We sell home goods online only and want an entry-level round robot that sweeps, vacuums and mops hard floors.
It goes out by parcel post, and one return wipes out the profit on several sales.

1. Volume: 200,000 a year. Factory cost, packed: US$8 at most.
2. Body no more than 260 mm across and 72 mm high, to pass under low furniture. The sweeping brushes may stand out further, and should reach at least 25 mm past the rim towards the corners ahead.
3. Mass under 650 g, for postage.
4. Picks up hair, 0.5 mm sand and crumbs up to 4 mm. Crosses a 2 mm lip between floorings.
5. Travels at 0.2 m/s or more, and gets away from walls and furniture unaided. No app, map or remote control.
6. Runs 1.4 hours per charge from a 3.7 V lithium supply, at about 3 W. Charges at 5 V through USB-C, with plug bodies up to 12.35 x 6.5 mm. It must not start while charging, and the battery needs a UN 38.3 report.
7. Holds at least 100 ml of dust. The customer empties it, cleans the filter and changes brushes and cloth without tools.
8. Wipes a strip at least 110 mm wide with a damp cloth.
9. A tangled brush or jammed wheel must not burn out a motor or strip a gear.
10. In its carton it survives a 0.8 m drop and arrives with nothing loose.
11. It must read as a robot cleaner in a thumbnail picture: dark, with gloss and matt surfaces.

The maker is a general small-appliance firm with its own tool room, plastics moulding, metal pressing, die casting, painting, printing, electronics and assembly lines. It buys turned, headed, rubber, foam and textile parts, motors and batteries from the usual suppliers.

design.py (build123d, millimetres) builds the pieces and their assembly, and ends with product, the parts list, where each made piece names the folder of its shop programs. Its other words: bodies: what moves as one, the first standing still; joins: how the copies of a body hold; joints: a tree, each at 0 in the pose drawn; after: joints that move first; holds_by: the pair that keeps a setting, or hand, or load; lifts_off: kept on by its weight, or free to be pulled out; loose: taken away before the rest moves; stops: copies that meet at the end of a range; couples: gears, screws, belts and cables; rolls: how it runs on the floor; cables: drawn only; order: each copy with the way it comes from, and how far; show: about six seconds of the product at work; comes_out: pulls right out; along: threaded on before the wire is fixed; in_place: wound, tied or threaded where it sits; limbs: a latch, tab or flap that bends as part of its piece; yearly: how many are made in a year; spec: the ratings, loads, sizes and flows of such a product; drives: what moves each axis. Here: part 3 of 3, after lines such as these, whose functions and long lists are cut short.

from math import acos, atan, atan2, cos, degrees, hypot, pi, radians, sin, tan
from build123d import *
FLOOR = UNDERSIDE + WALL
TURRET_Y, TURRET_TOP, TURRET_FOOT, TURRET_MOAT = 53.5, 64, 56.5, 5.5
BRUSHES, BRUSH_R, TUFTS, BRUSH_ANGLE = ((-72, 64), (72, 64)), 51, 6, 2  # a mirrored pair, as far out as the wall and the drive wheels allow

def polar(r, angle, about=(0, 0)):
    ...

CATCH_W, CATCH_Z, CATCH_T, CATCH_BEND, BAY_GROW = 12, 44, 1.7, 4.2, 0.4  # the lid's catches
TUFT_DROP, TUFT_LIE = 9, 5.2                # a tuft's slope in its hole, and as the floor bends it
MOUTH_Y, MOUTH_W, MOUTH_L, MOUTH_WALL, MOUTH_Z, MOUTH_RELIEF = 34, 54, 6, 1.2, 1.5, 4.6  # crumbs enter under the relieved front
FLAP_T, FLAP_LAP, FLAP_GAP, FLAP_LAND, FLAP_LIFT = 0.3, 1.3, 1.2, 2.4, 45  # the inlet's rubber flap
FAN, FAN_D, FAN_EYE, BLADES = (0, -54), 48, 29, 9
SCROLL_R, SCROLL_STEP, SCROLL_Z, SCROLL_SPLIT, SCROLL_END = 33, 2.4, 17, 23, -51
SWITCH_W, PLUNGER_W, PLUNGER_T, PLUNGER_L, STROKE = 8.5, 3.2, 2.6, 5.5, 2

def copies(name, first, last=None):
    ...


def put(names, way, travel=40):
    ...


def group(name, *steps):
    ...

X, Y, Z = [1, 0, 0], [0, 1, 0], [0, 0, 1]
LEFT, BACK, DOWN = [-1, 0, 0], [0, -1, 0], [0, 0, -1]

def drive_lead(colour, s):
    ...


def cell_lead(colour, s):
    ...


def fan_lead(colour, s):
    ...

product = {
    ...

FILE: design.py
    # Rails: 5 V 0.5 A from the USB socket to the charger U1; 3.7 V 0.8 A from the protected cell (three leads, the third its thermistor) on BT1,
    # through the 1.1 A resettable fuse F1, which guards against a short. The latching button SW1 feeds the controller U2: released, it cuts both motors.
    # Drive motor: 0.3 A, 1.3 A stalled, two leads on J3, switched by Q1 over the shunt R7. Fan motor: 0.5 A, 1.5 A stalled, two leads on J4, Q2 and R8.
    # U2 ramps the fan up and then the drive, so the cell's 2 A plug sees 1.8 A at most. It stops both until the next press if the drive takes 0.7 A
    # or the fan 0.85 A for a second, or the cell falls to 3.1 V. USB power holds U2 in reset through Q3, so no motor runs while it charges.
    "cables": [drive_lead("red", -1), drive_lead("black", 1), fan_lead("red", 1), fan_lead("black", -1),
               cell_lead("red", 1), cell_lead("black", 0), cell_lead("white", -1)],
    "order": [
        {"put": ["Base-1"]},
        *[step for k in (1, 2) for step in (
            group(f"rear wheel {k}", {"put": [f"Rear hub-{k}"]}, put(f"Tyre-{k + 2}", X, 15), put(f"Rear axle-{k}", X, 25)), put(f"@rear wheel {k}", DOWN))],
        put("Suction mouth-1, Scraper-1, Cell pad-1", Z), put("Retaining plate-1", Z),
        put("Suction duct-1", Z), put(copies("Plate screw", 2), Z), put(copies("Duct screw", 2), Z), put("Inlet seal-1", Z),
        group("spindle", {"put": ["Spindle-1"]}, put("Output gear-1", Z, 20)),
        group("layshaft", {"put": ["Layshaft-1"]}, put("Worm wheel-1", DOWN, 20)),
        group("motor", {"put": ["Drive motor-1", "Drive rotor-1"]}, put("Worm-1", X, 15)),
        # The take-off gear is pressed on at the bench, with the layshaft's foot on an anvil
        group("gearbox", {"put": ["Gear case-1"]}, put("@spindle", Z), put("@motor", Z), put("@layshaft", Z), put("Gear lid-1", Z),
              put("Take-off gear-1", Z, 15), put("Idler gear-1", Z, 15), put("Idler screw-1", Z, 15)),
        put("@gearbox", Z), put(copies("Gearbox screw", 3), Z),
        put("Carrier-1", DOWN), put("Bevel gear-1", DOWN),
        group("axle", {"put": ["Axle-1"]}, put("Bevel pinion-1", X, 25), put("Drive hub-1", LEFT, 15), put("Drive hub-2", X, 15), put("Tyre-1", LEFT, 15), put("Tyre-2", X, 15)),
        put("@axle", DOWN), put("Carrier cap-1", DOWN), put(copies("Cap screw", 2), DOWN),
        put(copies("Brush shaft", 2), DOWN, 50), put(copies("Brush pulley", 2), Z, 15),
        {"put": copies("Pulley clip", 2), "path": [[-4, 0, 0], [0, 0, 10]]},
        {"put": copies("Belt", 2), "in_place": "opened"},  # stretched over the flanges
        group("blower", {"put": ["Scroll case-1"]}, put("Fan motor-1, Fan rotor-1", DOWN, 25), put(copies("Fan screw", 2), Z, 10),
              put("Impeller-1", Z, 15), put("Scroll cover-1", Z, 15)),
        put("@blower", Z), put(copies("Blower screw", 3), Z), put("Outlet seal-1", Z), put("Cell-1", Z),
        group("board", {"put": ["Board-1"]}, put("Switch-1, Switch plunger-1", Z, 10), put(["USB socket-1", "Cell socket-1", *copies("Motor socket", 2)], Z, 10)),
        put("@board", Z), put(copies("Board screw", 3), Z), put(["Cell plug-1", *copies("Motor plug", 2)], Z, 15), put("Power button-1", Z),
        group("upper housing", {"put": ["Top panel-1"]}, put("Turret-1, Square key-1", Z, 15), put([*copies("Turret screw", 2), "Key screw-1"], DOWN, 15),
              put("Rear shell-1", DOWN, 60), put("Front arc-1", DOWN, 60), put(copies("Panel screw", 7), DOWN, 50)),
        put("@upper housing", Z, 60), put(copies("Shell screw", 6), DOWN, 50),
        group("filter", {"put": ["Filter frame-1"]}, put("Filter-1", DOWN, 10)),
        group("bin", {"put": ["Bin-1"]}, put("Inlet flap-1", Z, 25), put("@filter", Z, 15), put("Bin cover-1", Z, 15), put("Hinge pin-1", Y, 25), put("Hinge pin-2", BACK, 25)),
        put("@bin", Z, 60), put("Lid-1", Z, 20), put(copies("Hook patch", 2), DOWN, 10), put("Mop pad-1", DOWN, 10),
        *[step for k in (1, 2) for step in (
            group(f"brush {k}", {"put": [f"Brush hub-{k}"]},
                  *[put(f"Tuft-{TUFTS * (k - 1) + n + 1}", [*polar(1, 60 * n + (3 - 2 * k) * BRUSH_ANGLE), -tan(radians(TUFT_DROP))], 10) for n in range(TUFTS)]),
            put(f"@brush {k}", DOWN, 20))],
    ],
    "show": [
        {"move": {"button": STROKE, "flap": FLAP_LIFT}, "seconds": 0.3},
        {"move": {"button": 0, "drive motor": 55000, "impeller": 3600}, "seconds": 2.5, "steady": True},
        {"move": {"swivel": 360, "impeller": 5400}, "seconds": 1.5},
        {"move": {"flap": 0, "left catch": CATCH_BEND, "right catch": CATCH_BEND}, "seconds": 0.2},
        {"move": {"lid": 130}, "seconds": 0.8},
        {"move": {"bin": 55}, "seconds": 0.7},
    ],
    "spec": {"size": [None, None, TURRET_TOP], "grams": 530,
             "volts": 3.7, "watts": 3, "run_hours": 1.4,
             "flows": [{"of": "air", "in": [0, MOUTH_Y, FLOOR], "out": [SCROLL_R / 2, FAN[1] + SCROLL_END + 2, SCROLL_SPLIT], "open": {"flap": FLAP_LIFT}, "bore": 4}]},
}
